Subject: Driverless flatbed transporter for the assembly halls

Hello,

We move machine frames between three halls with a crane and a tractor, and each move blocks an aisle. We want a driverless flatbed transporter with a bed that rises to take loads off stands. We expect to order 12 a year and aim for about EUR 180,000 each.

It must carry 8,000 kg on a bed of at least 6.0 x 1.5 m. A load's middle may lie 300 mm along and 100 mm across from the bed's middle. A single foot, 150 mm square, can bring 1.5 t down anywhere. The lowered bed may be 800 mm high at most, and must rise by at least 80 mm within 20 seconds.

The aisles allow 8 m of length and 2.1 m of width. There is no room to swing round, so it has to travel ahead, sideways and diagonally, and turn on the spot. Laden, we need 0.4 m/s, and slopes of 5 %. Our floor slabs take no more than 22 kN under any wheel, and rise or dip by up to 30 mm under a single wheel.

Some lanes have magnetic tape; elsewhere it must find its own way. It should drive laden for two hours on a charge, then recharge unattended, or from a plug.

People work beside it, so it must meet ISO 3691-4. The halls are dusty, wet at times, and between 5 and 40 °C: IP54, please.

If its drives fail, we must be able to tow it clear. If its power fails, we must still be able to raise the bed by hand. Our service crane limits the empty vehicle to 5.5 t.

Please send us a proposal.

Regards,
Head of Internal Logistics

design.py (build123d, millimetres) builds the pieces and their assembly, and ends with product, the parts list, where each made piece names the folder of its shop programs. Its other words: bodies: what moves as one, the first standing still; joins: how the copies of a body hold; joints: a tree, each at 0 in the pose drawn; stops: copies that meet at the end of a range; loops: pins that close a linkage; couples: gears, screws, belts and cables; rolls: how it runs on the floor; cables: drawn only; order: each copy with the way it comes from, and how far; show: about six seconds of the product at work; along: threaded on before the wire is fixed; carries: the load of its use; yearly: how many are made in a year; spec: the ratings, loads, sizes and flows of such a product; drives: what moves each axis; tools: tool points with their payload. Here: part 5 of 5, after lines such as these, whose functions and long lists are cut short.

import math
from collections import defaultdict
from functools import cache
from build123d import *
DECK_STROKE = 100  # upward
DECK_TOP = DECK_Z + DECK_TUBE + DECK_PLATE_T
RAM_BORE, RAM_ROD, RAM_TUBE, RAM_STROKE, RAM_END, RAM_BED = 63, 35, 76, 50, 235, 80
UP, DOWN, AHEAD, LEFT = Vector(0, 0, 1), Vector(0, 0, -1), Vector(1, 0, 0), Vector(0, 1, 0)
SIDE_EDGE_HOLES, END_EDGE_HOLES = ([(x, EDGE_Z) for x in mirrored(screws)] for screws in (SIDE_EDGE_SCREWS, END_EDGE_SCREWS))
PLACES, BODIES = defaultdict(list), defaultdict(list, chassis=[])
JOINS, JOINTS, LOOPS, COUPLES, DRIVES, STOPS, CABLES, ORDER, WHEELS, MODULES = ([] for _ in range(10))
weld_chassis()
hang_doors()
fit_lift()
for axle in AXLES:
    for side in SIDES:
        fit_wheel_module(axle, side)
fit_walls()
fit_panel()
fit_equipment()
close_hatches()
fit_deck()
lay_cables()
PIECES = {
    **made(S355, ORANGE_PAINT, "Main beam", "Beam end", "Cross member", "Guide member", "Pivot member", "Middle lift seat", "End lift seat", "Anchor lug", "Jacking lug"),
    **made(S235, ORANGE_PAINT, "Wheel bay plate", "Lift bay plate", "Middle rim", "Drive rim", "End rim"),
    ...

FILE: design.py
PAYLOAD_KG = 8000
product = {
    "name": "Heavy-load flatbed AGV, 8 t, on eight Mecanum wheels",
    "yearly": 12,
    "pieces": PIECES,
    "bodies": dict(BODIES),
    "joins": JOINS,
    "joints": JOINTS,
    "loops": LOOPS,
    "couples": COUPLES,
    "stops": STOPS,
    "drives": DRIVES,
    "rolls": {"along": AHEAD, "wheels": WHEELS},
    "tools": [{"on": "Deck plate-1", "at": [0, 0, DECK_TOP], "payload_kg": PAYLOAD_KG}],
    "carries": [{"on": ["Deck plate-1"], "newtons": PAYLOAD_KG * 9.81}],
    # Rails
    #   51.2 V, 406 A with every load at its rating: battery > 150 mm2 > 425 A fuse > isolator > main contactor with switched precharge > fuse distributor; back by the busbar.
    #   Charging, 63 A: brush plate and socket, each dead behind a contactor of its own > 35 mm2 > 100 A of the fuse block > isolator.
    #   The charger's own 24 V, on the socket's auxiliary pins, closes that contactor, so a flat battery charges too; the socket's pilot bars all motion at the safety relay.
    #   24 V, 25 A: isolator > 20 A of the fuse block > converter, which the key switch enables > 2 x 4 mm2 on M23 > circuit protector.
    #   Its channels: controller 2 A, safety relay with the scanners and the brakes 10 A, each trunk to a corner node or a pair of drives 4 A, IO board and valve driver 8 A each.
    #   The load-holding valves share the brakes' channel: the deck moves only with the brakes in.
    #   5 V, 0.1 A: regulator on the IO board.
    # Loads and inputs
    #   8 wheel motors, 38 A rated, 95 A for 3 s: one servo drive each; 35 mm2 and 100 A to each pair; orange lead with the 24 V brake pair, green leads to encoder and ride-height sensor.
    #   Pump motor, 90 A: pump contactor, 50 mm2, 125 A. Six on-off valves and the pump and brush contactors: low-side outputs of the IO board, blue leads.
    #   14 proportional valves and their pressure sensors: the valve block's driver, on the bus. 6 load-holding valves and stroke sensors of the lift: green leads to the corner nodes.
    #   Safe outputs of the safety relay: main contactor; torque of all drives, and supply of all brakes, by the violet trunks; supply of the on-off valves and the pump contactor.
    #   The contact expansion follows that last output and reports back to the relay: one of its contacts feeds the proportional valves, another the load-holding valves, by the yellow trunks.
    #   The brush contactor is fed past the relay, so no stop ends charging. Each trunk also carries the controller's bus, and a yellow wire tells the controller the relay's state.
    #   Emergency stop: 4 corner buttons and 4 contact edges, two channels through corner nodes and yellow trunks, and the panel's button on its own lead. The drives stop at 1.5 m/s2;
    #   after 0.4 s all four outputs drop (category 1, IEC 60204-1), and stay so until the reset button is pressed.
    #   Protective stop: 2 scanners, two channels each on yellow leads of their own. The valves shut at once and the drives ramp down at 0.5 m/s2, in 0.25 m of a 0.8 m field; after 1.2 s
    #   torque is off and the brakes fall in on standing wheels. The main contactor stays closed, and 2 s after the field is clear the lamps flash and the vehicle goes on (ISO 3691-4).
    #   Tow: two contacts of the key and two of the enabling grip, all to the safety relay. At tow it opens the main contactor and keeps the torque off, and it feeds the brakes only
    #   while the grip is held in its middle position and no stop is pressed: let go or squeezed through, all eight fall in. The IO board only reads the relay's signals for armed and tow.
    #   8 ultrasonic sensors, 4 lamps, 2 tape sensors: corner nodes > controller. Display and battery data: controller.
    #   Ethernet, grey leads to the controller's switch: 2 wireless bridges, 2 scanners and the camera. Bridges and camera take their 24 V from the corner nodes.
    # Oil; the hoses are listed among the cables
    #   Power unit, 200 bar > valve block, and back to the tank. Each cylinder has its own section, which fills, holds or drains the piston side by the stroke sensor.
    #   On-off valves: pump unloading; 25 bar to all rod sides, which draws the empty deck down or a wheel up; and four links, open while the vehicle drives and shut without current.
    #   Lift: 48 bar on average with 8 t, 135 bar in the middle pair if all of it stands there, 162 bar if it also stands 150 mm aside.
    #   Without current: hand pump > flow divider > a check valve into each lift cylinder, while the rod sides drain to the tank; 94 strokes raise the deck, level, to its locking pins.
    #   Suspension: the links join the two cylinders of each corner to one accumulator, so the vehicle stands on four points, 3,700 x 1,480 apart. 25 bar empty, 78 laden, reliefs 160.
    #   8 t may stand 400 mm along and 150 mm across from the deck's middle: 20 kN a wheel. The controller doesn't drive when a corner's pressure shows more.
    "cables": CABLES,
    "order": ORDER,
    "show": [
        {"move": {"roll": 900}, "seconds": 1},
        {"move": {"deck": DECK_STROKE}, "seconds": 1},
        {"move": {"roll": 2400}, "seconds": 1.6},
        {"move": {"deck": 0}, "seconds": 1},
        *[{"move": {f"suspension {k}": stroke for k in axle}, "seconds": 0.45} for axle in ((5, 6), (3, 4)) for stroke in (1 - RAM_STROKE / 2, 0)],
    ],
    "spec": {"size": [None, None, None], "grams": 4500000, "volts": 51.2, "ip": 54},
}
